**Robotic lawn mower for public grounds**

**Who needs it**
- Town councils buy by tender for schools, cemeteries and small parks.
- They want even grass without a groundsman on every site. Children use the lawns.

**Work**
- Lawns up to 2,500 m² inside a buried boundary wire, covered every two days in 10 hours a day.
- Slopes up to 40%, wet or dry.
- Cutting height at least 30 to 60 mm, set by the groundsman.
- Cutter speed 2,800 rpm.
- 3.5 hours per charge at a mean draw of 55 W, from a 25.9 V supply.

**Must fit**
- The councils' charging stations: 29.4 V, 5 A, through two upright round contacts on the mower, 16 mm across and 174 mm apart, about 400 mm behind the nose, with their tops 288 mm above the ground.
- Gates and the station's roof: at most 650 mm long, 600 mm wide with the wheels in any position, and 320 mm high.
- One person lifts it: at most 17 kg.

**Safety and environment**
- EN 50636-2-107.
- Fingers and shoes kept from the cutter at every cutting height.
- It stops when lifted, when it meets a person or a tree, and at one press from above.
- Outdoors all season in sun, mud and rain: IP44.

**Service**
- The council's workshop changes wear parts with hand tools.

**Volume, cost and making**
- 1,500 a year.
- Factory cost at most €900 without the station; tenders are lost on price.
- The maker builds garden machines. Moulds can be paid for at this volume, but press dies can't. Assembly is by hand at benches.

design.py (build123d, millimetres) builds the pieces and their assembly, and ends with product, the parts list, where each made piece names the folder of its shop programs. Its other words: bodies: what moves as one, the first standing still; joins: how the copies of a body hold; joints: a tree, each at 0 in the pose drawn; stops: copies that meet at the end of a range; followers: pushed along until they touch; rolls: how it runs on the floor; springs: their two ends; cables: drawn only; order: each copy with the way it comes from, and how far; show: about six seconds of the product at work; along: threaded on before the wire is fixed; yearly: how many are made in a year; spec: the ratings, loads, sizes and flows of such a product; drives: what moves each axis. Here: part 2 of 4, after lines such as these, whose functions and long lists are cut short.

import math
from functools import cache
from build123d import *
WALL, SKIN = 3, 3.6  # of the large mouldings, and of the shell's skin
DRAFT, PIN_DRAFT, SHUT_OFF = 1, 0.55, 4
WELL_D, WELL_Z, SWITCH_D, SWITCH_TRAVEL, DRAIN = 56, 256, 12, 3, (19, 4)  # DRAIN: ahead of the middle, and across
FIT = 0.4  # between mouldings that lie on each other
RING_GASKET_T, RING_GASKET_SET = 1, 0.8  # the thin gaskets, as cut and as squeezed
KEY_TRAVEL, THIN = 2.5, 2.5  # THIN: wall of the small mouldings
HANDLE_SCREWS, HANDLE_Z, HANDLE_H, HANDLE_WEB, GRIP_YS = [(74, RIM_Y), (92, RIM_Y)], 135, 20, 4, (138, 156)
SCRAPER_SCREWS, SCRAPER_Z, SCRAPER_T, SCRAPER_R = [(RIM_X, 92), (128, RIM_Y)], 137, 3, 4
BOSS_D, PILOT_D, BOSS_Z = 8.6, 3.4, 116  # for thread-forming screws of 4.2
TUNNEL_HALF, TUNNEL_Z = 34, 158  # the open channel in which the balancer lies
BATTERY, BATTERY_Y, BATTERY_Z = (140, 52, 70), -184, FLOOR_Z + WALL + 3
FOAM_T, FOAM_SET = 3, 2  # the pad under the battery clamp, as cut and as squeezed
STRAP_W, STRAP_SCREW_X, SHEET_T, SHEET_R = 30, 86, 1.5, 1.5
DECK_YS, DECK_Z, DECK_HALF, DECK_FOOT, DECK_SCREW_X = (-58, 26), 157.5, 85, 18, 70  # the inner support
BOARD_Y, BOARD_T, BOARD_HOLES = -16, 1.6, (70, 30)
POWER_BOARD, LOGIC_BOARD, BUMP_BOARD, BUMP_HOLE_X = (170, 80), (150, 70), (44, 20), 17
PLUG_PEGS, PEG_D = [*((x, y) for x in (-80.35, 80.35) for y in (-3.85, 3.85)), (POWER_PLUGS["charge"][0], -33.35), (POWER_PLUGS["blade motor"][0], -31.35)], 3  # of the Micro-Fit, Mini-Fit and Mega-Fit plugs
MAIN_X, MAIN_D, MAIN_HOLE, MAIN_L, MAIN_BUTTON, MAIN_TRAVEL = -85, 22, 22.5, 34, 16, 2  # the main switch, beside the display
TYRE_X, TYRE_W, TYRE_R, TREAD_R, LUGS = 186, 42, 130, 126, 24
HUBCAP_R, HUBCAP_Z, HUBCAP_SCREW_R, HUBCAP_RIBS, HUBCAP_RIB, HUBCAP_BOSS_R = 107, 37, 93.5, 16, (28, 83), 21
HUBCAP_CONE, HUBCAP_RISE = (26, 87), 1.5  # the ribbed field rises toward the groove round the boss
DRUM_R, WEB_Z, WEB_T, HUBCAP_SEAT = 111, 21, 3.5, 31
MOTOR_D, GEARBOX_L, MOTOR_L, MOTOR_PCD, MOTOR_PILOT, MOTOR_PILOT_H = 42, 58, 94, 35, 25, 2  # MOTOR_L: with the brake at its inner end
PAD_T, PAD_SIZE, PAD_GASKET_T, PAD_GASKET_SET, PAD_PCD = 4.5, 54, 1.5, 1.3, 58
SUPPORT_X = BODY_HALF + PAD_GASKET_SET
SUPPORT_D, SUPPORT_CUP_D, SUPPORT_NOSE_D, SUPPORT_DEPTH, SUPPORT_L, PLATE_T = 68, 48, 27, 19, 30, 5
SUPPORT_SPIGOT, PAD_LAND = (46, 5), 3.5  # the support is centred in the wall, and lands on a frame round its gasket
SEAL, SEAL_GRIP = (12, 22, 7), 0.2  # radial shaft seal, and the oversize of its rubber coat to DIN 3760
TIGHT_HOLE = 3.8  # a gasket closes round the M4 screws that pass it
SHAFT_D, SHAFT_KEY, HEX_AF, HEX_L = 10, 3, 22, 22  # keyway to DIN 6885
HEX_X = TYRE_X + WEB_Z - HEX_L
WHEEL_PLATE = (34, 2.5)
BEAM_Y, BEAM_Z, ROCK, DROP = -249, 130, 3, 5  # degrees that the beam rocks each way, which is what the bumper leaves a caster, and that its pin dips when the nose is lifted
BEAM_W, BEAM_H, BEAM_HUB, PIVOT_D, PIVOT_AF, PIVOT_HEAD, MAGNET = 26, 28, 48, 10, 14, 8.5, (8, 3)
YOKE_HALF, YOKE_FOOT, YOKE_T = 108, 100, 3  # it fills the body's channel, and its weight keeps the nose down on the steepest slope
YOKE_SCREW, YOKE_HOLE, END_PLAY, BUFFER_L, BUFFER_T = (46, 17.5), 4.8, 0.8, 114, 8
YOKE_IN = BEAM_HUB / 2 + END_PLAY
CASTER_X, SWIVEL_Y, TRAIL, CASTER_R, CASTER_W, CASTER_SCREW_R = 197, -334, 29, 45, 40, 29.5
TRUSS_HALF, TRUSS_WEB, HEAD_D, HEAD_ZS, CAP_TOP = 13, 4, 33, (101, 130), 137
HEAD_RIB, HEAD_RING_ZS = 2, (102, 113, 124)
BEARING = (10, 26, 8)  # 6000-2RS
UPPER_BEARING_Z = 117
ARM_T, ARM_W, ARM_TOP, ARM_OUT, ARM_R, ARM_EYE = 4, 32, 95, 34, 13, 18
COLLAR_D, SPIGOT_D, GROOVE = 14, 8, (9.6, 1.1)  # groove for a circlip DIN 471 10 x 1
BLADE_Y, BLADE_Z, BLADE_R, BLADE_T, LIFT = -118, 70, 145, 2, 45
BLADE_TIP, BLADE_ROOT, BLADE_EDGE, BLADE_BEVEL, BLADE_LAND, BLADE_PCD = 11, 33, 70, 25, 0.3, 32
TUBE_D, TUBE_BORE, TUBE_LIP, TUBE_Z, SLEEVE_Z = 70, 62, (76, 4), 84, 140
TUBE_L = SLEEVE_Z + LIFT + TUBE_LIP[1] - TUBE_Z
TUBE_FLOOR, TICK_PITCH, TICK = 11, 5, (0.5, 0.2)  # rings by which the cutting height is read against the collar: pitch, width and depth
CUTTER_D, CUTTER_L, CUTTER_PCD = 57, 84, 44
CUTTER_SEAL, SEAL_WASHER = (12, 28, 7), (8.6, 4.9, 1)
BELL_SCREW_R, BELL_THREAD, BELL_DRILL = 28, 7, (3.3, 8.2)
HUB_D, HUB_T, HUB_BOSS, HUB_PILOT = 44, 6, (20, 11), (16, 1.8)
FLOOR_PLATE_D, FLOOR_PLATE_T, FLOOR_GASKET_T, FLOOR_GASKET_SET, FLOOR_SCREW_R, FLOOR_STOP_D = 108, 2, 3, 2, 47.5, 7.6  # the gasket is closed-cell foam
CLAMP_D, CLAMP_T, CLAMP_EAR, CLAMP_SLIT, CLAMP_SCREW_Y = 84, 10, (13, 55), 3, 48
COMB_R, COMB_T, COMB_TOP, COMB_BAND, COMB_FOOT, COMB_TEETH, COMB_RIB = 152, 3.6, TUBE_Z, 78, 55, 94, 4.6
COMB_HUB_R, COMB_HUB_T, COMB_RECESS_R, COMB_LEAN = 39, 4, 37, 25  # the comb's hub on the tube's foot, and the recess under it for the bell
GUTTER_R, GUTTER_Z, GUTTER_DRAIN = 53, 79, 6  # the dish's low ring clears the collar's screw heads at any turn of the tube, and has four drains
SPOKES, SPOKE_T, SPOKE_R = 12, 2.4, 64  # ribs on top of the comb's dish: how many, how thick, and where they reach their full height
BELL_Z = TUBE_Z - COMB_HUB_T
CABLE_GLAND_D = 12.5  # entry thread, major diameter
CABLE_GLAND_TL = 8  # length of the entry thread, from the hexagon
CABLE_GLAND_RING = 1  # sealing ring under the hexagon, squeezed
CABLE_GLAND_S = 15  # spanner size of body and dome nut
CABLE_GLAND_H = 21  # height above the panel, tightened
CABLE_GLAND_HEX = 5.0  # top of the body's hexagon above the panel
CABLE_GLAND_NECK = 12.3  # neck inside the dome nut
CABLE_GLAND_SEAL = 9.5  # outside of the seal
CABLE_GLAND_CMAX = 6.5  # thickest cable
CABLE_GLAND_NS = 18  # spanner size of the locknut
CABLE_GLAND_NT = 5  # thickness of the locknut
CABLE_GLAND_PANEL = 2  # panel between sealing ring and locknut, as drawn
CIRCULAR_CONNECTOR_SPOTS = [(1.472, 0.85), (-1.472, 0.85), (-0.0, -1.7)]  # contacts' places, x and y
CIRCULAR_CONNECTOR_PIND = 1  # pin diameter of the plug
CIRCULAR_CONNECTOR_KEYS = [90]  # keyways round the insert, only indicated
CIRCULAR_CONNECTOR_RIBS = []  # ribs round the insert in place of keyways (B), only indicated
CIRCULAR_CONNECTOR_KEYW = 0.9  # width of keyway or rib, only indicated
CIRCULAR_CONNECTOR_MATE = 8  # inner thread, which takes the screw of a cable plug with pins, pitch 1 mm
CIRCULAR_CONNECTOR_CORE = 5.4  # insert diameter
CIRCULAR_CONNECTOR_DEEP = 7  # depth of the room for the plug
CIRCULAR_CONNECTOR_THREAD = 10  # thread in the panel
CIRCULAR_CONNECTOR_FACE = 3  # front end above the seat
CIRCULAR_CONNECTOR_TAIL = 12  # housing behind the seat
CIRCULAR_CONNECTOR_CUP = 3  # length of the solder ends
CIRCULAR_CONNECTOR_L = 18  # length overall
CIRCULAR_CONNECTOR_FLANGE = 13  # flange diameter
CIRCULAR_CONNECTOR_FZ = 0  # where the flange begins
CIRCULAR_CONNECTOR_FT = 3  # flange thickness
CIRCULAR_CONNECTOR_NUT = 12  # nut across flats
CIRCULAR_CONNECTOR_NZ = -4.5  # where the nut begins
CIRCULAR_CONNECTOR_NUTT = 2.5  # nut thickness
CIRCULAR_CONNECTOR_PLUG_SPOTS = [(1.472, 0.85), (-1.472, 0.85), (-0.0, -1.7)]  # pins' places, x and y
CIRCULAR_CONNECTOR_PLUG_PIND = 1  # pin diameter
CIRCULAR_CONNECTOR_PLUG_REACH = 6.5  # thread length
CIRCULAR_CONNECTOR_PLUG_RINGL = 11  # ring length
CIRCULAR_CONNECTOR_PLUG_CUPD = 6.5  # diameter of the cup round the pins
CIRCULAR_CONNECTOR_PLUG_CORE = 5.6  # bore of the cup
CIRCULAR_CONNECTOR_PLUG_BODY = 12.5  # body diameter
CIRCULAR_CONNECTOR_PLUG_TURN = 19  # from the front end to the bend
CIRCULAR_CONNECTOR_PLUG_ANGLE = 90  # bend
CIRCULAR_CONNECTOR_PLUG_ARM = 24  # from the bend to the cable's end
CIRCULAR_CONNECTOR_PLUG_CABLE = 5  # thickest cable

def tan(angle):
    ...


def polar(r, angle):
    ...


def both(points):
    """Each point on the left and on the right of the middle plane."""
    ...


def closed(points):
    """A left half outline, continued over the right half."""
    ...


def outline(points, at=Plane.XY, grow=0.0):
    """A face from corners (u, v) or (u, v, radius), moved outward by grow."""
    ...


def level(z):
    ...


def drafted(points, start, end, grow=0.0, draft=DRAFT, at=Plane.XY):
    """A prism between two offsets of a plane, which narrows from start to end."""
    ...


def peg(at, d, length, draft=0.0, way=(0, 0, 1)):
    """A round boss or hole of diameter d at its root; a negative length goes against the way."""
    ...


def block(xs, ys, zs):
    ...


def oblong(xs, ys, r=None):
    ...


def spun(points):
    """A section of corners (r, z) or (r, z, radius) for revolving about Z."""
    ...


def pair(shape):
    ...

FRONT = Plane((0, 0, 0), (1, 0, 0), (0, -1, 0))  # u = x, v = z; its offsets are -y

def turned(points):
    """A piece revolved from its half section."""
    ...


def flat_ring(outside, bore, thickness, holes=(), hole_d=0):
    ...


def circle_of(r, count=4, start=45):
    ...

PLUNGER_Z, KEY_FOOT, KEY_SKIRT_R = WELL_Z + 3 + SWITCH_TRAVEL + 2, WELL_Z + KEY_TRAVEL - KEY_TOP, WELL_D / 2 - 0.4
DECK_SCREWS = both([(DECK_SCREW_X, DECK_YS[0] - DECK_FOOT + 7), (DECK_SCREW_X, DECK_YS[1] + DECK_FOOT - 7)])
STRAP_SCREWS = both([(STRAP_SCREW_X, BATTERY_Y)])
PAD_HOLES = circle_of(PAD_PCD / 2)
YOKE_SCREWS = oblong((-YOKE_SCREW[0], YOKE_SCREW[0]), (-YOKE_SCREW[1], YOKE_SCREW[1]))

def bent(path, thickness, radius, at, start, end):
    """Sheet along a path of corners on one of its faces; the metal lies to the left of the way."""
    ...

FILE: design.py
DECK_PATH = [(DECK_YS[0] - DECK_FOOT, BOSS_Z), (DECK_YS[0] + SHEET_T, BOSS_Z), (DECK_YS[0] + SHEET_T, DECK_Z - SHEET_T),
             (DECK_YS[1] - SHEET_T, DECK_Z - SHEET_T), (DECK_YS[1] - SHEET_T, BOSS_Z), (DECK_YS[1] + DECK_FOOT, BOSS_Z)]
BOARD_POSTS = [(x, BOARD_Y + y) for x, y in oblong((-BOARD_HOLES[0], BOARD_HOLES[0]), (-BOARD_HOLES[1], BOARD_HOLES[1]))]
STANDOFF_D = 4.2


def make_inner_support():
    with BuildPart() as deck:
        add(bent(DECK_PATH, SHEET_T, SHEET_R, Plane.YZ, -DECK_HALF, DECK_HALF))
        with Locations([(x, y, BOSS_Z) for x, y in DECK_SCREWS]):
            Hole(2.4, 3)
        with Locations([(x, y, DECK_Z) for x, y in BOARD_POSTS]):
            Hole(STANDOFF_D / 2, 3)
    return deck.part


STRAP_PATH = closed([(BATTERY[0] / 2 + 0.5, BATTERY_Z + BATTERY[2] + FOAM_SET), (BATTERY[0] / 2 + 0.5, BOSS_Z), (STRAP_SCREW_X + 8, BOSS_Z)])
STRAP_PATH = STRAP_PATH[3:] + STRAP_PATH[:3]


def make_battery_clamp():
    with BuildPart() as strap:
        add(bent(STRAP_PATH, SHEET_T, SHEET_R, FRONT, -STRAP_W / 2, STRAP_W / 2))
        with Locations([(x, 0, BOSS_Z) for x, y in STRAP_SCREWS]):
            Hole(2.4, 3)
    return strap.part


def make_battery_pad():
    with BuildPart() as pad:
        with BuildSketch():
            RectangleRounded(BATTERY[0] - 22, STRAP_W, 3)
        extrude(amount=FOAM_T)
    return pad.part


SCRAPER_X, SCRAPER_FOOT, SCRAPER_YS = TYRE_X + TYRE_W / 2 + 4, 107, (TYRE_R + 4, GRIP_YS[1])
SCRAPER_PATH = [(110, SCRAPER_Z - SCRAPER_T), (SCRAPER_X - SCRAPER_T, SCRAPER_Z - SCRAPER_T), (SCRAPER_X - SCRAPER_T, SCRAPER_FOOT)]
SCRAPER_PLAN = [(118, 121, 3), (148, 121, 8), (153.5, 110, 8), (153.5, 83, 3), (172, 83, 5), (180, SCRAPER_YS[0], 4), (SCRAPER_X + 20, SCRAPER_YS[0]), (SCRAPER_X + 20, SCRAPER_YS[1]), (150, SCRAPER_YS[1], 20), (118, 137, 4)]


def make_left_scraper():
    """A blunt plate behind the tyre, which knocks off mud and clippings."""
    with BuildPart() as scraper:
        add(bent(SCRAPER_PATH, SCRAPER_T, SCRAPER_R, FRONT, -160, -80))
        extrude(outline(SCRAPER_PLAN, level(100)), 40, dir=(0, 0, 1), mode=Mode.INTERSECT)
        with Locations([(x, y, SCRAPER_Z) for x, y in SCRAPER_SCREWS]):
            Hole(2.4, SCRAPER_T + 1)
    return scraper.part


def make_right_scraper():
    return mirror(make_left_scraper(), Plane.YZ)


def board(size, holes, pegs=()):
    with BuildPart() as bare:
        with BuildSketch():
            RectangleRounded(*size, 3)
            with Locations(holes):
                Circle(1.6, mode=Mode.SUBTRACT)
            if pegs:
                with Locations(pegs):
                    Circle(PEG_D / 2, mode=Mode.SUBTRACT)
        extrude(amount=BOARD_T)
    return bare.part


def make_power_board():
    return board(POWER_BOARD, [(x, y - BOARD_Y) for x, y in BOARD_POSTS], PLUG_PEGS)


def make_logic_board():
    return board(LOGIC_BOARD, [(x, y - BOARD_Y) for x, y in BOARD_POSTS])


def make_bump_board():
    return board(BUMP_BOARD, both([(BUMP_HOLE_X, 0)]))


# ======== Drive wheels: z points outward along the axle
GEARMOTOR_SCREWS = circle_of(MOTOR_PCD / 2, 4, 0)


def make_wheel_support():
    """The gearmotor's pilot seats on the step in the bore, which sets the squeeze of its gasket."""
    flange, cup, nose, face = SUPPORT_D / 2, SUPPORT_CUP_D / 2, SUPPORT_NOSE_D / 2, SUPPORT_DEPTH + PLATE_T
    bore, pilot, seal, lip, step = MOTOR_D / 2 + 0.2, MOTOR_PILOT / 2, SEAL[1] / 2, SUPPORT_L - SEAL[2], SUPPORT_DEPTH + MOTOR_PILOT_H - RING_GASKET_SET
    spigot, end = SUPPORT_SPIGOT[0] / 2 - 0.05, -SUPPORT_SPIGOT[1]
    with BuildPart() as support:
        revolve(spun([(bore + 0.5, end), (spigot - 0.5, end), (spigot, end + 0.5), (spigot, 0), (flange, 0), (flange, PLATE_T - 0.5), (flange - 0.5, PLATE_T), (cup, PLATE_T), (cup, face - 0.5), (cup - 0.5, face), (nose, face), (nose, SUPPORT_L - 0.5), (nose - 0.5, SUPPORT_L),
                      (seal + 0.5, SUPPORT_L), (seal, SUPPORT_L - 0.5), (seal, lip), (9, lip), (9, step), (pilot, step), (pilot, SUPPORT_DEPTH + 0.3), (pilot + 0.3, SUPPORT_DEPTH),
                      (bore, SUPPORT_DEPTH), (bore, end + 0.5)]), Axis.Z)
        with Locations([(x, y, PLATE_T) for x, y in PAD_HOLES], [(x, y, face) for x, y in GEARMOTOR_SCREWS]):
            Hole(2.25, PLATE_T + 0.1)
    return support.part


def pad_plate(thickness, bore, hole):
    with BuildPart() as plate:
        with BuildSketch():
            RectangleRounded(PAD_SIZE, PAD_SIZE, 6)
            Circle(bore / 2, mode=Mode.SUBTRACT)
            with Locations(PAD_HOLES):
                Circle(hole / 2, mode=Mode.SUBTRACT)
        extrude(amount=thickness)
    return plate.part


def make_inner_flange():
    return pad_plate(PLATE_T, MOTOR_D + 1, 4)


def make_gearmotor_gasket():
    return flat_ring(MOTOR_D, MOTOR_PILOT + 0.5, RING_GASKET_T, GEARMOTOR_SCREWS, TIGHT_HOLE)


def make_thermal_gasket():
    return pad_plate(PAD_GASKET_T, SUPPORT_SPIGOT[0] + 0.5, TIGHT_HOLE)


KEY_TOP_R, KEYWAY_R = SHAFT_D / 2 + 1.2, SHAFT_D / 2 + 1.4


def keyway(start, end):
    return block((0, KEYWAY_R), (-SHAFT_KEY / 2, SHAFT_KEY / 2), (start, end))


def make_hexagon():
    with BuildPart() as hexagon:
        with BuildSketch():
            RegularPolygon(HEX_AF / 2, 6, major_radius=False, rotation=30)
        extrude(amount=HEX_L)
        revolve(spun([(SHAFT_D / 2 + 0.4, 0), (15, 0), (15, HEX_L - 4.5), (HEX_AF / 2 - 0.5, HEX_L), (SHAFT_D / 2, HEX_L), (SHAFT_D / 2, 0.4)]), Axis.Z, mode=Mode.INTERSECT)
        add([keyway(0, HEX_L), peg((0, 0, HEX_L / 2), 5, HEX_AF, 0, (1, 0, 0))], mode=Mode.SUBTRACT)
    return hexagon.part


HUBCAP_SCREWS = circle_of(HUBCAP_SCREW_R, 8, 0)


def make_rim():
    top, corner = WEB_Z + WEB_T, HEX_AF / math.sqrt(3)
    socket = [polar(corner, a) for a in range(30, 390, 60)]
    with BuildPart() as rim:
        revolve(spun([(2.75, WEB_Z), (DRUM_R - 3.6, WEB_Z), (DRUM_R - 3.1, 1), (DRUM_R + 0.2, 1), (DRUM_R - 0.2, top, 1), (2.75, top)]), Axis.Z)
        add(drafted([(*p, 3) for p in socket], WEB_Z, 1, 4.2))
        with PolarLocations(0, 12, 15):
            add(drafted(oblong((HEX_AF / 2 + 2, DRUM_R - 2), (-1.4, 1.4)), WEB_Z, 3))
        add(peg((0, 0, WEB_Z), 122.8, -12, DRAFT).cut(peg((0, 0, WEB_Z), 117.2, -12, -DRAFT)))
        add(drafted(socket, WEB_Z, 0, 0.08, -0.55), mode=Mode.SUBTRACT)
        add([peg((x, y, z), 7.6, h, DRAFT) for x, y in HUBCAP_SCREWS for z, h in ((top, HUBCAP_SEAT - top), (WEB_Z, -3))])
        with Locations([(x, y, HUBCAP_SEAT) for x, y in HUBCAP_SCREWS]):
            Hole(1.4)
    return rim.part


def make_tyre():
    bead, bore = WEB_Z + WEB_T, DRUM_R - 0.3
    with BuildPart() as tyre:
        revolve(spun([(bore, 0), (TREAD_R, 0, 3), (TREAD_R, TYRE_W, 3), (HUBCAP_R + 6, TYRE_W, 3), (HUBCAP_R + 2, HUBCAP_Z - 1.5), (HUBCAP_R - 8, HUBCAP_Z - 1.5), (HUBCAP_R - 8, bead), (bore, bead, 0.8)]), Axis.Z)
        for start, offset in ((TYRE_W / 2, 0), (1, 180 / LUGS)):
            with BuildSketch(level(start)):
                with PolarLocations(0, LUGS, offset):
                    Polygon((TREAD_R - 4, -8), (TYRE_R + 1, -2.5), (TYRE_R + 1, 2.5), (TREAD_R - 4, 8), align=None)
                Circle(TYRE_R, mode=Mode.INTERSECT)
            extrude(amount=TYRE_W / 2 - 1)
    return tyre.part


def make_wheel_cover():
    under, boss, rib, (lip, crease) = HUBCAP_Z - THIN, HUBCAP_BOSS_R, 2.6, HUBCAP_CONE
    field = Pos(crease, 0, HUBCAP_Z) * Rot(0, math.degrees(math.atan2(HUBCAP_RISE, crease - lip)), 0)
    with BuildPart() as cover:
        revolve(spun([(0, under + 3), (boss - 2.6, under + 3), (boss - 1.6, under), (lip + 0.5, under), (lip + 1.5, under + HUBCAP_RISE), (crease, under), (HUBCAP_R, under), (HUBCAP_R - 0.1, HUBCAP_Z, 1.2),
                      (crease, HUBCAP_Z), (lip, HUBCAP_Z + HUBCAP_RISE, 1), (lip - 1.2, HUBCAP_Z), (boss + 0.5, HUBCAP_Z), (boss - 0.5, HUBCAP_Z + 3, 1.5), (0, HUBCAP_Z + 3)]), Axis.Z)
        with PolarLocations(0, HUBCAP_RIBS):
            add(field * drafted(oblong([r - crease for r in HUBCAP_RIB], (-rib, rib), rib - 0.1), -0.4, 2, draft=28))
        add([peg((x, y, under), 11, HUBCAP_SEAT - under, 3) for x, y in HUBCAP_SCREWS])
        with Locations([(x, y, HUBCAP_Z) for x, y in HUBCAP_SCREWS]):
            Hole(1.95)
        add([peg((x, y, HUBCAP_SEAT + THIN), 7.6, 4, -3) for x, y in HUBCAP_SCREWS], mode=Mode.SUBTRACT)
    return cover.part


def make_wheel_plate():
    return flat_ring(WHEEL_PLATE[0], 5.5, WHEEL_PLATE[1])


# ======== Balancer and casters
BEAM_HALF, NUT_X = CASTER_X - TRUSS_WEB / 2, CASTER_X - TRUSS_WEB / 2 - 4


def beam_bolt_hole():
    return peg((BEAM_HALF + 1, 0, 0), 6.6, -16.5, 0, (1, 0, 0))


def make_balancer():
    """Along x, moulded along z, which lies along the pivot."""
    h, w, bays = BEAM_H / 2, BEAM_W / 2, 8
    start, end, inner = 20, NUT_X - 21, BEAM_H / 2 - 3.2
    step = (end - start) / bays
    node = inner + 1.4
    cells = [[(start + step * (k + i), node * (-1) ** (k + i + 1)) for i in (-1, 1, 0)] for k in range(1, bays)]
    with BuildPart() as beam:
        add(drafted(oblong((-BEAM_HALF, BEAM_HALF), (-h, h)), 0, w, draft=0.6))
        pockets = [drafted([(*p, 2.3) for p in cell], w, 1.75, -1.4) for cell in cells]
        fork = [(NUT_X + 1, inner, 1), (NUT_X + 1, 7.6, 1), (NUT_X - 8, 7.6, 2)]
        pockets += [drafted([(end - step + 2.7, inner, 1), *fork, *((x, -y, r) for x, y, r in fork[::-1]), (end + 0.7, -inner, 1)], w, 1.75)]
        add([half for pocket in pockets for half in pair(pocket)], mode=Mode.SUBTRACT)
        posts = [peg((0, 0, 0), PIVOT_D + 8, w, DRAFT), *(drafted(oblong(*rib), 0, w) for rib in (((-1.2, 1.2), (-h, h)), ((-start - step / 2, start + step / 2), (-1.2, 1.2))))]
        add(drafted(closed([(start + step - 2.7, inner, 1), (start - 0.7, -inner, 1)]), w, 1.75).cut(*posts), mode=Mode.SUBTRACT)
        add(peg((0, 0, w), PIVOT_D + 7, BEAM_HUB / 2 - w, DRAFT))
        mirror(about=Plane.XY)
        for s in (1, -1):
            add(peg((0, 0, 0), PIVOT_D + 0.2, s * BEAM_HUB / 2, -PIN_DRAFT), mode=Mode.SUBTRACT)
        nut = oblong((NUT_X - 5.4, NUT_X), (-5.1, 5.1))
        add([*pair(drafted(nut, -5.9, w, draft=-PIN_DRAFT)), *pair(drafted(nut, -8.5, -w, draft=-DRAFT)), *pair(beam_bolt_hole())], mode=Mode.SUBTRACT)
    return beam.part


CHEEK_Y = YOKE_IN + YOKE_T / 2
SLOT = round((2 * CHEEK_Y + YOKE_T / 2) * tan(DROP), 1)
YOKE_PATH = [(-YOKE_IN, YOKE_FOOT), (-YOKE_IN, TUNNEL_Z - YOKE_T), (YOKE_IN, TUNNEL_Z - YOKE_T), (YOKE_IN, YOKE_FOOT)]
YOKE_CHEEK = closed([(YOKE_HALF, TUNNEL_Z + 1), (YOKE_HALF, YOKE_FOOT, 6)])
BUFFER_Z = TUNNEL_Z - YOKE_T - BUFFER_T


def make_yoke():
    """The casters stand ahead of it, so the pin bears down in the rear cheek's hole and up in the front cheek's slot, where it drops when they leave the ground."""
    w, top, foot = PIVOT_AF / 2 + 0.2, BEAM_Z + PIVOT_AF / math.sqrt(3), BEAM_Z - PIVOT_AF / math.sqrt(3) - SLOT
    slot = [(0, top, 0.5), (w, top - w * tan(30), 0.5), (w, foot + w * tan(30), 0.5), (0, foot, 0.5), (-w, foot + w * tan(30), 0.5), (-w, top - w * tan(30), 0.5)]
    with BuildPart() as yoke:
        add(bent(YOKE_PATH, YOKE_T, YOKE_T, Plane.YZ, -YOKE_HALF, YOKE_HALF))
        extrude(outline(YOKE_CHEEK, FRONT), 30, both=True, mode=Mode.INTERSECT)
        extrude(outline(slot, FRONT), 30, dir=(0, -1, 0), mode=Mode.SUBTRACT)
        add(peg((0, 0, BEAM_Z), PIVOT_D + 0.5, 30, 0, (0, 1, 0)), mode=Mode.SUBTRACT)
        with Locations([(x, y, TUNNEL_Z) for x, y in YOKE_SCREWS]):
            Hole(YOKE_HOLE / 2, YOKE_T + 0.1)
    return yoke.part


def make_buffer():
    with BuildPart() as buffer:
        with BuildSketch():
            Rectangle(BUFFER_L, 22)
        extrude(amount=BUFFER_T)
    return buffer.part


def grooved(r, z, way=1):
    """Section of a circlip groove that begins at z, and the chamfered end beyond it."""
    return [(r, z), (GROOVE[0] / 2, z), (GROOVE[0] / 2, z + way * GROOVE[1]), (r, z + way * GROOVE[1]), (r, z + way * 2.7), (r - 0.5, z + way * 3.2), (0, z + way * 3.2)]


PIVOT_L = BEAM_HUB + 2 * END_PLAY + YOKE_T + 0.1


def make_pivot_pin():
    """Its hexagon rides in the yoke's slot, so that the beam turns and the pin doesn't; its end carries the magnet that keeps the lift switch on."""
    pocket, corner = MAGNET[0] / 2 + 0.05, PIVOT_AF / math.sqrt(3) - 0.2
    with BuildPart() as pin:
        with BuildSketch(level(-PIVOT_HEAD)):
            RegularPolygon(PIVOT_AF / 2, 6, major_radius=False, rotation=30)
        extrude(amount=PIVOT_HEAD + PIVOT_L + 4)
        revolve(spun([(0, MAGNET[1] - PIVOT_HEAD), (pocket, MAGNET[1] - PIVOT_HEAD), (pocket, -PIVOT_HEAD), (corner, -PIVOT_HEAD), (corner, 0), (PIVOT_D / 2, 0), *grooved(PIVOT_D / 2, PIVOT_L)]), Axis.Z, mode=Mode.INTERSECT)
    return pin.part


TRUSS_BACK = BEAM_Y - SWIVEL_Y
TRUSS_SIDE = [(8, HEAD_ZS[0]), (TRUSS_BACK + 5, HEAD_ZS[0], 3), (TRUSS_BACK + 17, 113.5, 3), (TRUSS_BACK + 17, BEAM_Z + 18, 4), (TRUSS_BACK - 18, BEAM_Z + 18, 4), (43, 126, 4), (8, 126)]
TRUSS_CELLS = [[(3, 102.5), (26, 102.5), (37, 124.5), (3, 124.5)], [(26, 102.5), (48, 102.5), (37, 124.5)], [(37, 124.5), (48, 102.5), (59, 124.5)],
               [(48, 102.5), (70, 102.5), (70, 124.5), (59, 124.5)], [(45, 124.5), (70, 124.5), (70, 146.5)], [(70, 102.5), (TRUSS_BACK + 4.5, 102.5), (TRUSS_BACK + 16, 114.5), (70, 114.5)]]


def head_bores():
    """Bearing seats from below and from above, and the neck between them."""
    seat, neck = BEARING[1] - 0.04, BEARING[1] - 1.6
    return [peg((0, 0, HEAD_ZS[0]), seat, BEARING[2]), peg((0, 0, UPPER_BEARING_Z), seat, HEAD_ZS[1] - UPPER_BEARING_Z), peg((0, 0, UPPER_BEARING_Z), neck, HEAD_ZS[0] + BEARING[2] - UPPER_BEARING_Z, DRAFT)]


def make_caster_support():
    """About the swivel's axis; the same on both sides."""
    socket = oblong((TRUSS_BACK - BEAM_W / 2, TRUSS_BACK + BEAM_W / 2), (BEAM_Z - BEAM_H / 2, BEAM_Z + BEAM_H / 2))
    with BuildPart() as support:
        add(drafted(TRUSS_SIDE, 0, TRUSS_HALF, -0.3, at=Plane.YZ))
        add([drafted([(*p, 2.2) for p in cell], TRUSS_HALF, TRUSS_WEB / 2, -1.1, at=Plane.YZ) for cell in TRUSS_CELLS], mode=Mode.SUBTRACT)
        add(drafted(socket, TRUSS_WEB / 2, TRUSS_HALF, 0.1, -0.55, Plane.YZ), mode=Mode.SUBTRACT)
        mirror(about=Plane.YZ)
        add(peg((0, 0, HEAD_ZS[0]), HEAD_D, HEAD_ZS[1] - HEAD_ZS[0]))
        reach = HEAD_D / 2 + HEAD_RIB
        add([peg((0, 0, z - HEAD_RIB / 2), 2 * reach, HEAD_RIB).cut(block((-reach, reach), (6, reach), HEAD_ZS)) for z in HEAD_RING_ZS])
        add([block(xs, ys, (HEAD_RING_ZS[0], HEAD_RING_ZS[-1])) for xs, ys in (((0.2 - reach, reach - 0.2), (-1, 1)), ((-1, 1), (0.2 - reach, 0)))])
        add([*head_bores(), peg((-5, TRUSS_BACK, BEAM_Z), 6.6, 10, 0, (1, 0, 0))], mode=Mode.SUBTRACT)
    return support.part


def make_caster_cap():
    """A rubber bung."""
    plug, h = BEARING[1] / 2 + 0.3, CAP_TOP - HEAD_ZS[1]
    return turned([(0, h), (plug + 0.3, h, 2), (plug + 0.7, 2), (HEAD_D / 2 - 0.1, 2), (HEAD_D / 2, 0), (plug, 0), (plug, -2.6), (plug - 0.8, -4), (plug - 2.5, -4), (plug - 2.7, h - 2.5, 1), (0, h - 2.5)])


def make_caster_boot():
    h, r = HEAD_ZS[0] - ARM_TOP, COLLAR_D / 2 - 0.4
    return turned([(r, 0), (r + 4, 0), (HEAD_D / 2 - 1.5, h - 1.6), (HEAD_D / 2 - 1.5, h - 0.1), (HEAD_D / 2 - 2.5, h - 0.1), (r + 3, 2), (r + 2, 4), (r, 4)])


JOURNAL_R = (BEARING[0] + 0.01) / 2  # m5 in the inner ring


def make_caster_spindle():
    s, shoulder = SPIGOT_D / 2 - 0.05, HEAD_ZS[0] - ARM_TOP
    return turned([(0, -ARM_T), (s - 0.5, -ARM_T), (s, 0.5 - ARM_T), (s, 0), (COLLAR_D / 2, 0), (COLLAR_D / 2, shoulder), (JOURNAL_R, shoulder), *grooved(JOURNAL_R, UPPER_BEARING_Z + BEARING[2] + 0.1 - ARM_TOP)])


ARM_KNEE = ARM_TOP - ARM_T - ARM_R
ARM_PATH = [(0, ARM_TOP - ARM_T), (ARM_OUT - ARM_T, ARM_TOP - ARM_T), (ARM_OUT - ARM_T, ARM_KNEE)]

def arm_leg():
    """The arm's outline below its bend, seen from the side (y, z)."""
    def tangent(knee, side):
        reach = Vector(knee - TRAIL, ARM_KNEE - CASTER_R)
        return Vector(TRAIL, CASTER_R) + (reach.normalized() * ARM_EYE).rotate(Axis.Z, side * math.degrees(math.acos(ARM_EYE / reach.length)))
    with BuildSketch() as leg:
        Polygon((-ARM_W / 2, ARM_KNEE), tangent(-ARM_W / 2, 1), (TRAIL, CASTER_R), tangent(ARM_W / 2, -1), (ARM_W / 2, ARM_KNEE), align=None)
        with Locations((TRAIL, CASTER_R)):
            Circle(ARM_EYE)
            Circle(SPIGOT_D / 2 + 1, mode=Mode.SUBTRACT)
    return leg.sketch


def make_left_caster_arm():
    with BuildPart() as arm:
        add(bent(ARM_PATH, ARM_T, ARM_R, FRONT, -ARM_W / 2, ARM_W / 2))
        add(peg((0, 0, ARM_TOP), ARM_W, -ARM_T))
        extrude(Plane.YZ.offset(ARM_OUT - ARM_T) * arm_leg(), ARM_T, dir=(1, 0, 0))
        with Locations((0, 0, ARM_TOP)):
            Hole(SPIGOT_D / 2, ARM_T + 1)
    return arm.part


def make_right_caster_arm():
    return mirror(make_left_caster_arm(), Plane.YZ)


AXLE_SHOULDER, AXLE_THREAD, AXLE_DRILL = ARM_OUT - ARM_T, 12, 16


def make_caster_axle():
    """z = 0 in the middle of the wheel."""
    s, end = SPIGOT_D / 2 + 0.9, ARM_OUT - 0.5
    return turned([(0, end - AXLE_DRILL - 1.5), (2.5, end - AXLE_DRILL), (2.5, end - AXLE_THREAD), (3, end - AXLE_THREAD), (3, end), (s - 0.4, end), (s, end - 0.4), (s, AXLE_SHOULDER),
                   (COLLAR_D / 2, AXLE_SHOULDER), (COLLAR_D / 2, BEARING[2] / 2), (JOURNAL_R, BEARING[2] / 2), *grooved(JOURNAL_R, -BEARING[2] / 2 - 0.1, -1)])


CASTER_SCREWS = circle_of(CASTER_SCREW_R, 4, 0)
CASTER_MOUTH = CASTER_R - 4.2


def make_caster_wheel():
    w, seat, floor = CASTER_W / 2, BEARING[1] / 2 - 0.02, WALL - CASTER_W / 2
    with BuildPart() as wheel:
        with BuildSketch(Plane.XZ):
            with BuildLine():
                ThreePointArc((CASTER_R - 1.8, 3 - w), (CASTER_R, 0), (CASTER_R - 2.4, w))
                Polyline((CASTER_R - 2.4, w), (CASTER_MOUTH + 0.2, w), (CASTER_MOUTH - 0.4, floor + 1), (CASTER_MOUTH - 1.4, floor), (seat + 2.6, floor), (seat + 2.3, 7), (seat + 0.4, 7), (seat + 0.08, 6), (seat - 0.02, -BEARING[2] / 2),
                         (seat - 1.5, -BEARING[2] / 2), (seat - 1.8, floor), (0, floor), (0, -w), (CASTER_R - 5, -w))
                RadiusArc((CASTER_R - 5, -w), (CASTER_R - 1.8, 3 - w), -3.4)
            make_face()
        revolve(axis=Axis.Z)
        add([peg((x, y, floor), 7.6, -floor, 0.6) for x, y in CASTER_SCREWS])
        with PolarLocations(0, 8):
            add(drafted(oblong((seat + 1.2, CASTER_MOUTH + 1), (-1.1, 1.1)), floor, -1, draft=0.6))
        add([peg((x, y, 0), 2.85, floor - 0.5, PIN_DRAFT) for x, y in CASTER_SCREWS], mode=Mode.SUBTRACT)
    return wheel.part


def make_caster_side():
    w, seat = CASTER_W / 2, BEARING[1] / 2 - 0.15
    with BuildPart() as side:
        revolve(spun([(COLLAR_D / 2 + 0.4, w), (CASTER_MOUTH - 0.2, w), (CASTER_MOUTH - 0.1, w - THIN), (seat + 0.2, w - THIN), (seat, BEARING[2] / 2), (seat - 1.8, BEARING[2] / 2), (seat - 2, w - THIN), (COLLAR_D / 2 + 0.4, w - THIN)]), Axis.Z)
        add([peg((x, y, w - THIN), 8, THIN - w, 0.6) for x, y in CASTER_SCREWS])
        add([peg((x, y, 0), 4.3, w, PIN_DRAFT) for x, y in CASTER_SCREWS], mode=Mode.SUBTRACT)
    return side.part


# ======== Cutting unit
def make_floor_gasket():
    return flat_ring(FLOOR_PLATE_D, TUBE_D - 1.2, FLOOR_GASKET_T, circle_of(FLOOR_SCREW_R), FLOOR_STOP_D + 0.2)


def make_floor_plate():
    return flat_ring(FLOOR_PLATE_D, TUBE_D + 1.5, FLOOR_PLATE_T, circle_of(FLOOR_SCREW_R), 4.8)


CLAMP_LUGS, CLAMP_BORE = circle_of(FLOOR_SCREW_R)[2:], TUBE_D + 0.04


def clamp_outline(bore):
    with BuildSketch() as flat:
        Circle(CLAMP_D / 2)
        Rectangle(2 * CLAMP_EAR[0], CLAMP_EAR[1], align=(Align.CENTER, Align.MIN))
        with PolarLocations(FLOOR_SCREW_R - 4, 2, 225, 180):
            SlotCenterToCenter(8, 15)
        Circle(bore / 2, mode=Mode.SUBTRACT)
        Rectangle(CLAMP_SLIT, CLAMP_EAR[1], align=(Align.CENTER, Align.MIN), mode=Mode.SUBTRACT)
    return flat.sketch


def make_clamp_collar():
    with BuildPart() as collar:
        extrude(clamp_outline(CLAMP_BORE), CLAMP_T)
        with Locations([(x, y, CLAMP_T) for x, y in CLAMP_LUGS]):
            Hole(2.4)
        add([peg((0, CLAMP_SCREW_Y, CLAMP_T / 2), d, side * 20, 0, (1, 0, 0)) for d, side in ((5.5, 1), (5, -1))], mode=Mode.SUBTRACT)
    return collar.part


CUTTER_SCREWS, BELL_SCREWS = circle_of(CUTTER_PCD / 2), circle_of(BELL_SCREW_R, 4, 0)
TICK_ZS = range(TICK_PITCH, LIFT + 1, TICK_PITCH)


def make_motor_tube():
    """The motor's face lies on the bare floor, and its pilot in the bore above the seal's seat."""
    r, lip, bore, pilot, seal, seat = TUBE_D / 2, TUBE_LIP[0] / 2, TUBE_BORE / 2, MOTOR_PILOT / 2, CUTTER_SEAL[1] / 2, CUTTER_SEAL[2]
    ticks = [(r - depth, z + aside * TICK[0] / 2) for z in TICK_ZS for depth, aside in ((0, -1), (TICK[1], -1), (TICK[1], 1), (0, 1))]
    drill, depth = BELL_DRILL[0] / 2, BELL_DRILL[1]
    thread = turned([(0, 0), (2, 0), (2, BELL_THREAD), (drill, BELL_THREAD), (drill, depth), (0, depth + drill * tan(31))])
    with BuildPart() as tube:
        revolve(spun([(seal + 0.5, 0), (r - 1, 0), (r, 1), *ticks, (r, TUBE_L - TUBE_LIP[1]), (lip, TUBE_L - TUBE_LIP[1]), (lip, TUBE_L), (bore + 1, TUBE_L), (bore, TUBE_L - 1), (bore, TUBE_FLOOR),
                      (pilot + 0.3, TUBE_FLOOR), (pilot, TUBE_FLOOR - 0.3), (pilot, seat), (seal, seat), (seal, 0.5)]), Axis.Z)
        with Locations(CUTTER_SCREWS):
            Hole(2.25, TUBE_FLOOR + 0.1)
        with Locations(BELL_SCREWS):
            add(thread, mode=Mode.SUBTRACT)
    return tube.part


def make_bell_guard():
    """It closes round the flange of the blade's hub, and its screws clamp the comb to the tube."""
    bore, top, drop = HUB_D / 2 + 1.5, COMB_RECESS_R - FIT, BELL_Z - BLADE_Z - BLADE_T - 2
    foot = top + drop * tan(COMB_LEAN)
    with BuildPart() as bell:
        revolve(spun([(bore, 0), (top, 0, 3), (foot, -drop), (foot - 3, -drop), (top - 1.8, -THIN, 1), (bore, -THIN)]), Axis.Z)
        with Locations(BELL_SCREWS):
            Hole(2.25)
    return bell.part


BLADE_SCREWS = circle_of(BLADE_PCD / 2)


def make_blade_hub():
    bore, boss, pilot = SHAFT_D / 2, HUB_BOSS[0] / 2, HUB_PILOT[0] / 2 - 0.1
    with BuildPart() as hub:
        revolve(spun([(bore, -HUB_PILOT[1]), (pilot - 0.4, -HUB_PILOT[1]), (pilot, 0.4 - HUB_PILOT[1]), (pilot, 0), (HUB_D / 2, 0), (HUB_D / 2, HUB_T - 0.5), (HUB_D / 2 - 0.5, HUB_T), (boss, HUB_T),
                      (boss, HUB_BOSS[1] - 0.5), (boss - 0.5, HUB_BOSS[1]), (bore + 0.4, HUB_BOSS[1]), (bore, HUB_BOSS[1] - 0.4)]), Axis.Z)
        add(keyway(-HUB_PILOT[1], HUB_BOSS[1]), mode=Mode.SUBTRACT)
        with Locations(BLADE_SCREWS):
            Hole(2.5)
    return hub.part


BLADE_END = math.sqrt(BLADE_R**2 - BLADE_TIP**2)


def quarter(point, k):
    x, y = point
    return [(x, y), (-y, x), (-x, -y), (y, -x)][k]


def blade_edges():
    """The ground length of both edges of each point, with the metal to the left; it cuts either way round."""
    tip, way = Vector(BLADE_END, BLADE_TIP), Vector(BLADE_ROOT - BLADE_END, BLADE_ROOT - BLADE_TIP).normalized()
    a, b = tip - way * 4, tip + way * BLADE_EDGE
    return [[quarter(p, k) for p in edge] for k in range(4) for edge in ([(a.X, a.Y), (b.X, b.Y)], [(b.X, -b.Y), (a.X, -a.Y)])]


def blade_outline():
    with BuildSketch() as star:
        add(outline([(*quarter(p[:2], k), *p[2:]) for k in range(4) for p in ((BLADE_END, -BLADE_TIP), (BLADE_END, BLADE_TIP), (BLADE_ROOT, BLADE_ROOT, 12))]))
        Circle(HUB_PILOT[0] / 2, mode=Mode.SUBTRACT)
        with Locations(BLADE_SCREWS):
            Circle(2.75, mode=Mode.SUBTRACT)
    return star.sketch


def make_blade():
    with BuildPart() as blade:
        extrude(blade_outline(), BLADE_T, dir=(0, 0, 1))
        wedge = [(-0.5, BLADE_LAND - 0.5 * tan(BLADE_BEVEL)), (BLADE_T / tan(BLADE_BEVEL), BLADE_LAND + BLADE_T), (-0.5, BLADE_LAND + BLADE_T)]
        for a, b in blade_edges():
            way = Vector(*b) - Vector(*a)
            add(drafted(wedge, 0, way.length, draft=0, at=Plane(a, (-way.Y, way.X, 0), way)), mode=Mode.SUBTRACT)
    return blade.part


def comb_tooth():
    """A tooth on the +x side, with the rib that runs halfway up the ring."""
    root = COMB_R + COMB_T
    rib = [(COMB_TOP - WALL, COMB_RIB, 1.3), (COMB_BAND, COMB_RIB - 0.1, 1.2), (COMB_FOOT + 2, 0.2, 0.9)]  # z, how far it stands out, half its width
    return [drafted(oblong((COMB_R + 0.15, root - 0.35), (-3, 3)), COMB_BAND, COMB_FOOT, draft=0.8),
            Solid.make_loft([outline(oblong((root - 1.5, root + out), (-half, half)), level(z)).outer_wire() for z, out, half in rib], ruled=True)]


def make_comb_guard():
    """A closed dish over the blade with a ring of teeth all round it; it rides on the motor tube, so the teeth reach below the blade at every cut."""
    root, bore, brim, under = COMB_R + COMB_T, HUB_BOSS[0] / 2 + 1, COMB_R - 2, GUTTER_Z - COMB_T
    hub_foot, recess_foot = COMB_HUB_R + (COMB_TOP - GUTTER_Z) * tan(COMB_LEAN), COMB_RECESS_R + (BELL_Z - under) * tan(COMB_LEAN)
    spoke = drafted(oblong((GUTTER_R, brim + 1), (-SPOKE_T / 2, SPOKE_T / 2)), GUTTER_Z - 1, COMB_TOP)
    spoke_outline = turned([(GUTTER_R + 1, GUTTER_Z - 1), (SPOKE_R, COMB_TOP), (root, COMB_TOP), (root, COMB_TOP - 1)])
    with BuildPart() as comb:
        revolve(spun([(bore, COMB_TOP), (COMB_HUB_R, COMB_TOP, 2), (hub_foot, GUTTER_Z, 2), (GUTTER_R, GUTTER_Z), (brim, COMB_TOP), (root - 1.5, COMB_TOP), (root, COMB_TOP - 1.5), (root - 0.2, COMB_BAND), (COMB_R, COMB_BAND),
                      (COMB_R - 0.1, COMB_TOP - COMB_T - 1), (COMB_R - 1.1, COMB_TOP - COMB_T), (GUTTER_R, under), (recess_foot, under, 3), (COMB_RECESS_R, BELL_Z, 2), (bore, BELL_Z)]), Axis.Z)
        with PolarLocations(0, SPOKES):
            add(spoke & spoke_outline)
        with PolarLocations(0, COMB_TEETH, 90):
            add(comb_tooth())
        with Locations(BELL_SCREWS):
            Hole(2.25)
        with Locations(CUTTER_SCREWS):
            Hole(SEAL_WASHER[0] / 2 + 0.7)
        with Locations(circle_of(GUTTER_R - GUTTER_DRAIN)):
            Hole(GUTTER_DRAIN / 2)
    return comb.part


# ======== Bought parts, by their outer form
SOCKETS = {3: 2.5, 4: 3, 5: 4, 6: 5}
CAP_HEADS = {4: 7, 5: 8.5, 6: 10}
BUTTON_HEADS = {4: (7.6, 2.2, 2.5), 5: (9.5, 2.75, 3), 6: (10.5, 3.3, 4)}
PAN_HEADS = {2.9: (5.5, 2.4), 3: (5.6, 2.4), 3.5: (6.6, 2.9), 4.2: (8, 3.5)}


def socket_screw(section, top, across, depth):
    with BuildPart() as screw:
        revolve(spun(section), Axis.Z)
        with BuildSketch(level(top)):
            RegularPolygon(across / 2, 6, major_radius=False)
        extrude(amount=-depth, mode=Mode.SUBTRACT)
    return screw.part


def shank(d, length):
    return [(0, -length), (d / 2 - 0.5, -length), (d / 2, 0.5 - length), (d / 2, 0)]


def make_cap_screw(d, length):
    r = CAP_HEADS[d] / 2
    return socket_screw([*shank(d, length), (r, 0), (r, 0.9 * d), (r - 0.1 * d, d), (0, d)], d, SOCKETS[d], 0.55 * d)


def make_button_screw(d, length):
    head, h, across = BUTTON_HEADS[d]
    return socket_screw([*shank(d, length), (head / 2, 0), (head / 2, 0.15 * h), (0.4 * head, 0.65 * h), (0.25 * head, h), (0, h)], h, across, 0.6 * h)


def make_set_screw(d, length):
    return socket_screw([*shank(d, length), (0, 0)], 0, d / 2, 2)


def make_pan_screw(d, length, pointed=True):
    head, h = PAN_HEADS[d]
    stem = [(0, -length), (0.1 * d, -length), (d / 2, 0.8 * d - length), (d / 2, 0)] if pointed else shank(d, length)
    with BuildPart() as screw:
        revolve(spun([*stem, (head / 2, 0), (head / 2, h, 0.5 * h), (0, h)]), Axis.Z)
        with BuildSketch(level(h)):
            Rectangle(0.55 * head, 0.22 * d)
            Rectangle(0.22 * d, 0.55 * head)
        extrude(amount=-0.55 * h, mode=Mode.SUBTRACT)
    return screw.part


def make_nut(d, across, height):
    with BuildPart() as nut:
        with BuildSketch():
            RegularPolygon(across / 2, 6, major_radius=False)
            Circle(d / 2, mode=Mode.SUBTRACT)
        extrude(amount=height)
    return nut.part


def make_spacer(d, across, length, stud):
    with BuildPart() as spacer:
        with BuildSketch():
            RegularPolygon(across / 2, 6, major_radius=False, rotation=30)
        extrude(amount=length)
        add(peg((0, 0, 0), d, -stud))
        add(peg((0, 0, length), d, -stud), mode=Mode.SUBTRACT)
    return spacer.part


def make_rod(d, length):
    return turned([(0, 0), (d / 2 - 0.2, 0), (d / 2, 0.2), (d / 2, length - 0.2), (d / 2 - 0.2, length), (0, length)])


def make_circlip():
    inner = GROOVE[0] / 2
    with BuildPart() as clip:
        with BuildSketch():
            with Locations((0, 0.4)):
                Circle(inner + 1.4)
            with Locations((-2.7, -3), (2.7, -3)):
                Rectangle(3, 8, align=(Align.CENTER, Align.MAX))
            Circle(inner + 3.3, mode=Mode.INTERSECT)
            Circle(inner, mode=Mode.SUBTRACT)
            Rectangle(2.4, 12, align=(Align.CENTER, Align.MAX), mode=Mode.SUBTRACT)
            with Locations((-2.7, -6), (2.7, -6)):
                Circle(0.75, mode=Mode.SUBTRACT)
        extrude(amount=1)
    return clip.part


KEY_SEAT = Pos(KEY_TOP_R - SHAFT_KEY, 0, 0) * Rot(0, 90, 0)  # on the +x side of a shaft along z


def make_key(length):
    return drafted(oblong((-length / 2, length / 2), (-SHAFT_KEY / 2, SHAFT_KEY / 2), SHAFT_KEY / 2), 0, SHAFT_KEY, draft=0)


def make_shaft_seal(size):
    shaft, outside, w = size[0], size[1] + SEAL_GRIP, size[2]
    return turned([(shaft / 2 + 1, w), (outside / 2, w), (outside / 2, 0), (outside / 2 - 1.5, 0), (outside / 2 - 1.5, w - 1.5), (shaft / 2 + 2, w - 1.5), (shaft / 2 + 2, 1), (shaft / 2 + 0.6, 1), (shaft / 2, 2.2)])


def cable_gland_helper(s, z, h):
    with BuildPart() as hexagon:
        with Locations((0, 0, z)):
            Cylinder(0.578 * s, h, align=(Align.CENTER, Align.CENTER, Align.MIN))
        chamfer(hexagon.faces().sort_by(Axis.Z)[-1].edges(), 0.05 * s)
        with BuildSketch(Plane.XY.offset(z)):
            RegularPolygon(s / 2, 6, major_radius=False)
        extrude(amount=h, mode=Mode.INTERSECT)
    return hexagon.part


def make_cable_gland_body():
    r, top, end = CABLE_GLAND_D / 2, 0.66 * CABLE_GLAND_H, CABLE_GLAND_RING - CABLE_GLAND_TL
    with BuildPart() as body:
        add(cable_gland_helper(CABLE_GLAND_S, CABLE_GLAND_RING, CABLE_GLAND_HEX - CABLE_GLAND_RING))
        with BuildSketch(Plane.XZ):  # entry thread below, neck for the dome nut above
            Polygon((0, end), (r - 0.7, end), (r, end + 0.7), (r, CABLE_GLAND_RING + 0.5), (CABLE_GLAND_NECK / 2, CABLE_GLAND_RING + 0.5), (CABLE_GLAND_NECK / 2, top), (0, top), align=None)
        revolve(axis=Axis.Z)
        with BuildSketch(Plane.XZ):  # cable bore, and the pocket of the seal
            Polygon((0, -CABLE_GLAND_TL - 1), (CABLE_GLAND_CMAX / 2 + 0.4, -CABLE_GLAND_TL - 1), (CABLE_GLAND_CMAX / 2 + 0.4, CABLE_GLAND_HEX), (CABLE_GLAND_SEAL / 2, CABLE_GLAND_HEX), (CABLE_GLAND_SEAL / 2, top + 1), (0, top + 1), align=None)
        revolve(axis=Axis.Z, mode=Mode.SUBTRACT)
    return body.part


def make_cable_gland_seal():
    with BuildPart() as seal:
        with BuildSketch(Plane.XZ):
            Polygon((CABLE_GLAND_CMAX / 2, CABLE_GLAND_HEX), (CABLE_GLAND_SEAL / 2 - 0.05, CABLE_GLAND_HEX), (CABLE_GLAND_SEAL / 2 - 0.05, 0.7 * CABLE_GLAND_H), (CABLE_GLAND_CMAX / 2 + 0.6, 0.93 * CABLE_GLAND_H), (CABLE_GLAND_CMAX / 2, 0.93 * CABLE_GLAND_H), align=None)
        revolve(axis=Axis.Z)
        with BuildSketch():  # the sealing ring under the hexagon
            Circle(CABLE_GLAND_S / 2)
            Circle(CABLE_GLAND_D / 2 + 0.1, mode=Mode.SUBTRACT)
        extrude(amount=CABLE_GLAND_RING)
    return seal.part


def make_cable_gland_dome_nut():
    low, mouth = CABLE_GLAND_HEX + 1, CABLE_GLAND_CMAX / 2 + 0.7
    with BuildPart() as nut:
        add(cable_gland_helper(CABLE_GLAND_S, low, 0.64 * CABLE_GLAND_H - low))
        with BuildSketch(Plane.XZ):  # the rounded dome
            with BuildLine():
                Polyline((0, low), (0.48 * CABLE_GLAND_S, low), (0.48 * CABLE_GLAND_S, 0.7 * CABLE_GLAND_H))
                RadiusArc((0.48 * CABLE_GLAND_S, 0.7 * CABLE_GLAND_H), (mouth + 0.5, CABLE_GLAND_H), -0.42 * CABLE_GLAND_S)
                Polyline((mouth + 0.5, CABLE_GLAND_H), (0, CABLE_GLAND_H), (0, low))
            make_face()
        revolve(axis=Axis.Z)
        with BuildSketch(Plane.XZ):  # thread, then the cone that squeezes the seal
            Polygon((0, low - 1), (CABLE_GLAND_NECK / 2 + 0.05, low - 1), (CABLE_GLAND_NECK / 2 + 0.05, 0.67 * CABLE_GLAND_H), (CABLE_GLAND_SEAL / 2, 0.7 * CABLE_GLAND_H + 0.1), (mouth, 0.93 * CABLE_GLAND_H), (mouth, CABLE_GLAND_H + 1), (0, CABLE_GLAND_H + 1), align=None)
        revolve(axis=Axis.Z, mode=Mode.SUBTRACT)
    return nut.part


def make_cable_gland_locknut():
    with BuildPart() as nut:
        add(cable_gland_helper(CABLE_GLAND_NS, CABLE_GLAND_PANEL, CABLE_GLAND_NT), rotation=(180, 0, 0))
        Cylinder(CABLE_GLAND_D / 2 + 0.05, 4 * CABLE_GLAND_H, mode=Mode.SUBTRACT)
    return nut.part


def motor_case(section, pcd, start, depth):
    """A motor's housing: its face at z = 0, the shaft toward +z, four tapped holes."""
    with BuildPart() as case:
        revolve(spun([(6, -12), (6, MOTOR_PILOT_H), (MOTOR_PILOT / 2 - 0.32, MOTOR_PILOT_H), (MOTOR_PILOT / 2 - 0.02, MOTOR_PILOT_H - 0.3), (MOTOR_PILOT / 2 - 0.02, 0), *section, (0, section[-1][1]), (0, -12)]), Axis.Z)
        with Locations(circle_of(pcd / 2, 4, start)):
            Hole(2, depth)
    return case.part


def motor_shaft(shoulder, end, key_at, key_length):
    with BuildPart() as shaft:
        revolve(spun([(0, -11.9), (5.99, -11.9), (5.99, shoulder), (SHAFT_D / 2 - 0.01, shoulder), (SHAFT_D / 2 - 0.01, end - 0.5), (SHAFT_D / 2 - 0.5, end), (2.5, end), (2.5, end - 13), (0, end - 13)]), Axis.Z)
        with Locations(Pos(0, 0, key_at) * KEY_SEAT):
            add(make_key(key_length), mode=Mode.SUBTRACT)
    return shaft.part


GEAR_FACE = SUPPORT_X + SUPPORT_DEPTH - RING_GASKET_SET
DRIVE_SHAFT_END = HEX_X + HEX_L - 0.5 - GEAR_FACE
CUTTER_FACE = TUBE_Z + TUBE_FLOOR
HUB_Z = BLADE_Z + BLADE_T
CUTTER_SHAFT_END, CUTTER_KEY_Z = CUTTER_FACE - HUB_Z + HUB_PILOT[1] - 0.5, HUB_Z + 5


def make_gearmotor():
    r, back = MOTOR_D / 2, -GEARBOX_L - MOTOR_L
    return motor_case([(r, 0), (r, -GEARBOX_L), (r - 1, -GEARBOX_L), (r - 1, -GEARBOX_L - 6), (r, -GEARBOX_L - 6), (r, back + 12), (r - 1.5, back + 12), (r - 1.5, back)], MOTOR_PCD, 0, 8)


def make_blade_motor():
    r = CUTTER_D / 2
    return motor_case([(r, 0), (r, -12), (r - 0.6, -12), (r - 0.6, 14 - CUTTER_L), (r, 14 - CUTTER_L), (r, -CUTTER_L)], CUTTER_PCD, 45, 10)


def make_case(size, r=2, ears=0.0, ear_t=2.0):
    """A sealed unit standing on z = 0, with two screw ears along y if it has them."""
    with BuildPart() as case:
        with BuildSketch():
            RectangleRounded(*size[:2], r)
        extrude(amount=size[2])
        if ears:
            with BuildSketch():
                SlotCenterToCenter(2 * ears, 11, 90)
                with Locations((0, ears), (0, -ears)):
                    Circle(2.3, mode=Mode.SUBTRACT)
            extrude(amount=ear_t)
    return case.part


def make_battery():
    with BuildPart() as pack:
        Box(*BATTERY, align=(Align.CENTER, Align.CENTER, Align.MIN))
        fillet(pack.edges().filter_by(Axis.Z), 9)
    return pack.part


def make_stop_switch():
    return turned([(4, -8), (4, 3), (7.5, 3), (7.5, 0), (SWITCH_D / 2, 0), (SWITCH_D / 2, -13), (5, -13), (5, -20), (0, -20), (0, -8)])


def make_stop_plunger():
    return turned([(0, -4), (3.95, -4), (3.95, 3 + SWITCH_TRAVEL), (5, 3 + SWITCH_TRAVEL), (5, PLUNGER_Z - WELL_Z), (0, PLUNGER_Z - WELL_Z)])


def make_main_switch():
    r, bore = MAIN_D / 2, MAIN_BUTTON / 2 + 0.05
    return turned([(bore, -10), (bore, 2.5), (r + 1.5, 2.5), (r + 2.5, 1), (r + 2.5, 0), (r, 0), (r, -16), (r - 1.5, -16), (r - 1.5, -MAIN_L), (0, -MAIN_L), (0, -10)])


def make_main_button():
    return turned([(0, -6), (MAIN_BUTTON / 2, -6), (MAIN_BUTTON / 2, 2.5 + MAIN_TRAVEL, 1), (0, 2.5 + MAIN_TRAVEL)])


def make_circular_connector_shell():
    with BuildPart() as shell:
        with Locations((0, 0, -CIRCULAR_CONNECTOR_TAIL)):
            Cylinder(CIRCULAR_CONNECTOR_THREAD / 2, CIRCULAR_CONNECTOR_TAIL + CIRCULAR_CONNECTOR_FACE, align=(Align.CENTER, Align.CENTER, Align.MIN))
        with Locations((0, 0, CIRCULAR_CONNECTOR_FZ)):
            Cylinder(CIRCULAR_CONNECTOR_FLANGE / 2, CIRCULAR_CONNECTOR_FT, align=(Align.CENTER, Align.CENTER, Align.MIN))
        chamfer(shell.faces().sort_by(Axis.Z)[-1].edges(), 0.4)
        Cylinder(CIRCULAR_CONNECTOR_MATE / 2, 3 * CIRCULAR_CONNECTOR_L, mode=Mode.SUBTRACT)
    return shell.part


def make_circular_connector_insert():
    with BuildPart() as insert:
        with Locations((0, 0, -CIRCULAR_CONNECTOR_TAIL)):
            Cylinder(CIRCULAR_CONNECTOR_MATE / 2 - 0.03, CIRCULAR_CONNECTOR_TAIL + CIRCULAR_CONNECTOR_FACE - CIRCULAR_CONNECTOR_DEEP, align=(Align.CENTER, Align.CENTER, Align.MIN))
            Cylinder(CIRCULAR_CONNECTOR_CORE / 2, CIRCULAR_CONNECTOR_TAIL + CIRCULAR_CONNECTOR_FACE - 0.5, align=(Align.CENTER, Align.CENTER, Align.MIN))
        for turn in CIRCULAR_CONNECTOR_KEYS:  # keyways of the coding
            with Locations(Location((0, 0, CIRCULAR_CONNECTOR_FACE), (0, 0, turn)) * Location((CIRCULAR_CONNECTOR_CORE / 2, 0, 0))):
                Box(0.7, CIRCULAR_CONNECTOR_KEYW, 2 * CIRCULAR_CONNECTOR_DEEP, mode=Mode.SUBTRACT)
        for turn in CIRCULAR_CONNECTOR_RIBS:  # coding B has a rib instead, so that no A plug enters
            with Locations(Location((0, 0, CIRCULAR_CONNECTOR_FACE - 0.5 - CIRCULAR_CONNECTOR_DEEP / 2), (0, 0, turn)) * Location((CIRCULAR_CONNECTOR_CORE / 2, 0, 0))):
                Box(1.2, CIRCULAR_CONNECTOR_KEYW, CIRCULAR_CONNECTOR_DEEP)
        with Locations(*CIRCULAR_CONNECTOR_SPOTS):
            Cylinder(CIRCULAR_CONNECTOR_PIND / 2 + 0.23, 3 * CIRCULAR_CONNECTOR_L, mode=Mode.SUBTRACT)
    return insert.part


def make_circular_connector_contacts():
    with BuildPart() as contacts:
        with BuildSketch(Plane.XY.offset(-CIRCULAR_CONNECTOR_TAIL - CIRCULAR_CONNECTOR_CUP)):
            with Locations(*CIRCULAR_CONNECTOR_SPOTS):
                Circle(CIRCULAR_CONNECTOR_PIND / 2 + 0.2)
        extrude(amount=CIRCULAR_CONNECTOR_L - 0.8)
        for z, depth in ((CIRCULAR_CONNECTOR_FACE - 0.8, -CIRCULAR_CONNECTOR_DEEP), (-CIRCULAR_CONNECTOR_TAIL - CIRCULAR_CONNECTOR_CUP, CIRCULAR_CONNECTOR_CUP - 0.8)):  # for the plug's pins, and for the solder
            with BuildSketch(Plane.XY.offset(z)):
                with Locations(*CIRCULAR_CONNECTOR_SPOTS):
                    Circle(CIRCULAR_CONNECTOR_PIND / 2 + 0.02)
            extrude(amount=depth, mode=Mode.SUBTRACT)
    return contacts.part


def make_circular_connector_nut():
    with BuildPart() as nut:
        with BuildSketch(Plane.XY.offset(CIRCULAR_CONNECTOR_NZ)):
            RegularPolygon(CIRCULAR_CONNECTOR_NUT / 2, 6, major_radius=False)
            Circle(CIRCULAR_CONNECTOR_THREAD / 2 + 0.04, mode=Mode.SUBTRACT)
        extrude(amount=CIRCULAR_CONNECTOR_NUTT)
    return nut.part


def make_circular_connector_plug_body():
    arm = Location((0, 0, CIRCULAR_CONNECTOR_PLUG_TURN), (0, CIRCULAR_CONNECTOR_PLUG_ANGLE, 0))
    with BuildPart() as body:
        with Locations((0, 0, 0.4)):
            Cylinder(CIRCULAR_CONNECTOR_PLUG_CUPD / 2, CIRCULAR_CONNECTOR_PLUG_RINGL + 1, align=(Align.CENTER, Align.CENTER, Align.MIN))
        with Locations((0, 0, CIRCULAR_CONNECTOR_PLUG_RINGL + 0.1)):
            Cylinder(CIRCULAR_CONNECTOR_PLUG_BODY / 2, CIRCULAR_CONNECTOR_PLUG_TURN - CIRCULAR_CONNECTOR_PLUG_RINGL - 0.1, align=(Align.CENTER, Align.CENTER, Align.MIN))
        with Locations((0, 0, CIRCULAR_CONNECTOR_PLUG_TURN)):
            Sphere(CIRCULAR_CONNECTOR_PLUG_BODY / 2)  # the elbow, hidden in a straight plug
        with BuildSketch(Plane(arm)):
            Circle(CIRCULAR_CONNECTOR_PLUG_BODY / 2)
        extrude(amount=CIRCULAR_CONNECTOR_PLUG_ARM - 10)
        with BuildSketch(Plane(arm * Location((0, 0, CIRCULAR_CONNECTOR_PLUG_ARM - 10)))):
            Circle(CIRCULAR_CONNECTOR_PLUG_BODY / 2 - 0.8)
            with PolarLocations(CIRCULAR_CONNECTOR_PLUG_BODY / 2 - 0.8, 12):  # the gland nut's grip
                Circle(0.7, mode=Mode.SUBTRACT)
        extrude(amount=10)
        with BuildSketch(Plane(arm * Location((0, 0, CIRCULAR_CONNECTOR_PLUG_ARM)))):
            Circle(CIRCULAR_CONNECTOR_PLUG_CABLE / 2)
        extrude(amount=-12, mode=Mode.SUBTRACT)
        with BuildSketch():
            Circle(CIRCULAR_CONNECTOR_PLUG_CORE / 2)
        extrude(amount=CIRCULAR_CONNECTOR_PLUG_REACH + 0.5, mode=Mode.SUBTRACT)
        with Locations((0, CIRCULAR_CONNECTOR_PLUG_CORE / 2, 0.4)):  # the key
            Box(0.7, 0.5, CIRCULAR_CONNECTOR_PLUG_REACH + 0.5, align=(Align.CENTER, Align.CENTER, Align.MIN))
        with Locations(*CIRCULAR_CONNECTOR_PLUG_SPOTS):
            Cylinder(CIRCULAR_CONNECTOR_PLUG_PIND / 2 + 0.03, 2 * CIRCULAR_CONNECTOR_PLUG_RINGL, mode=Mode.SUBTRACT)
    return body.part
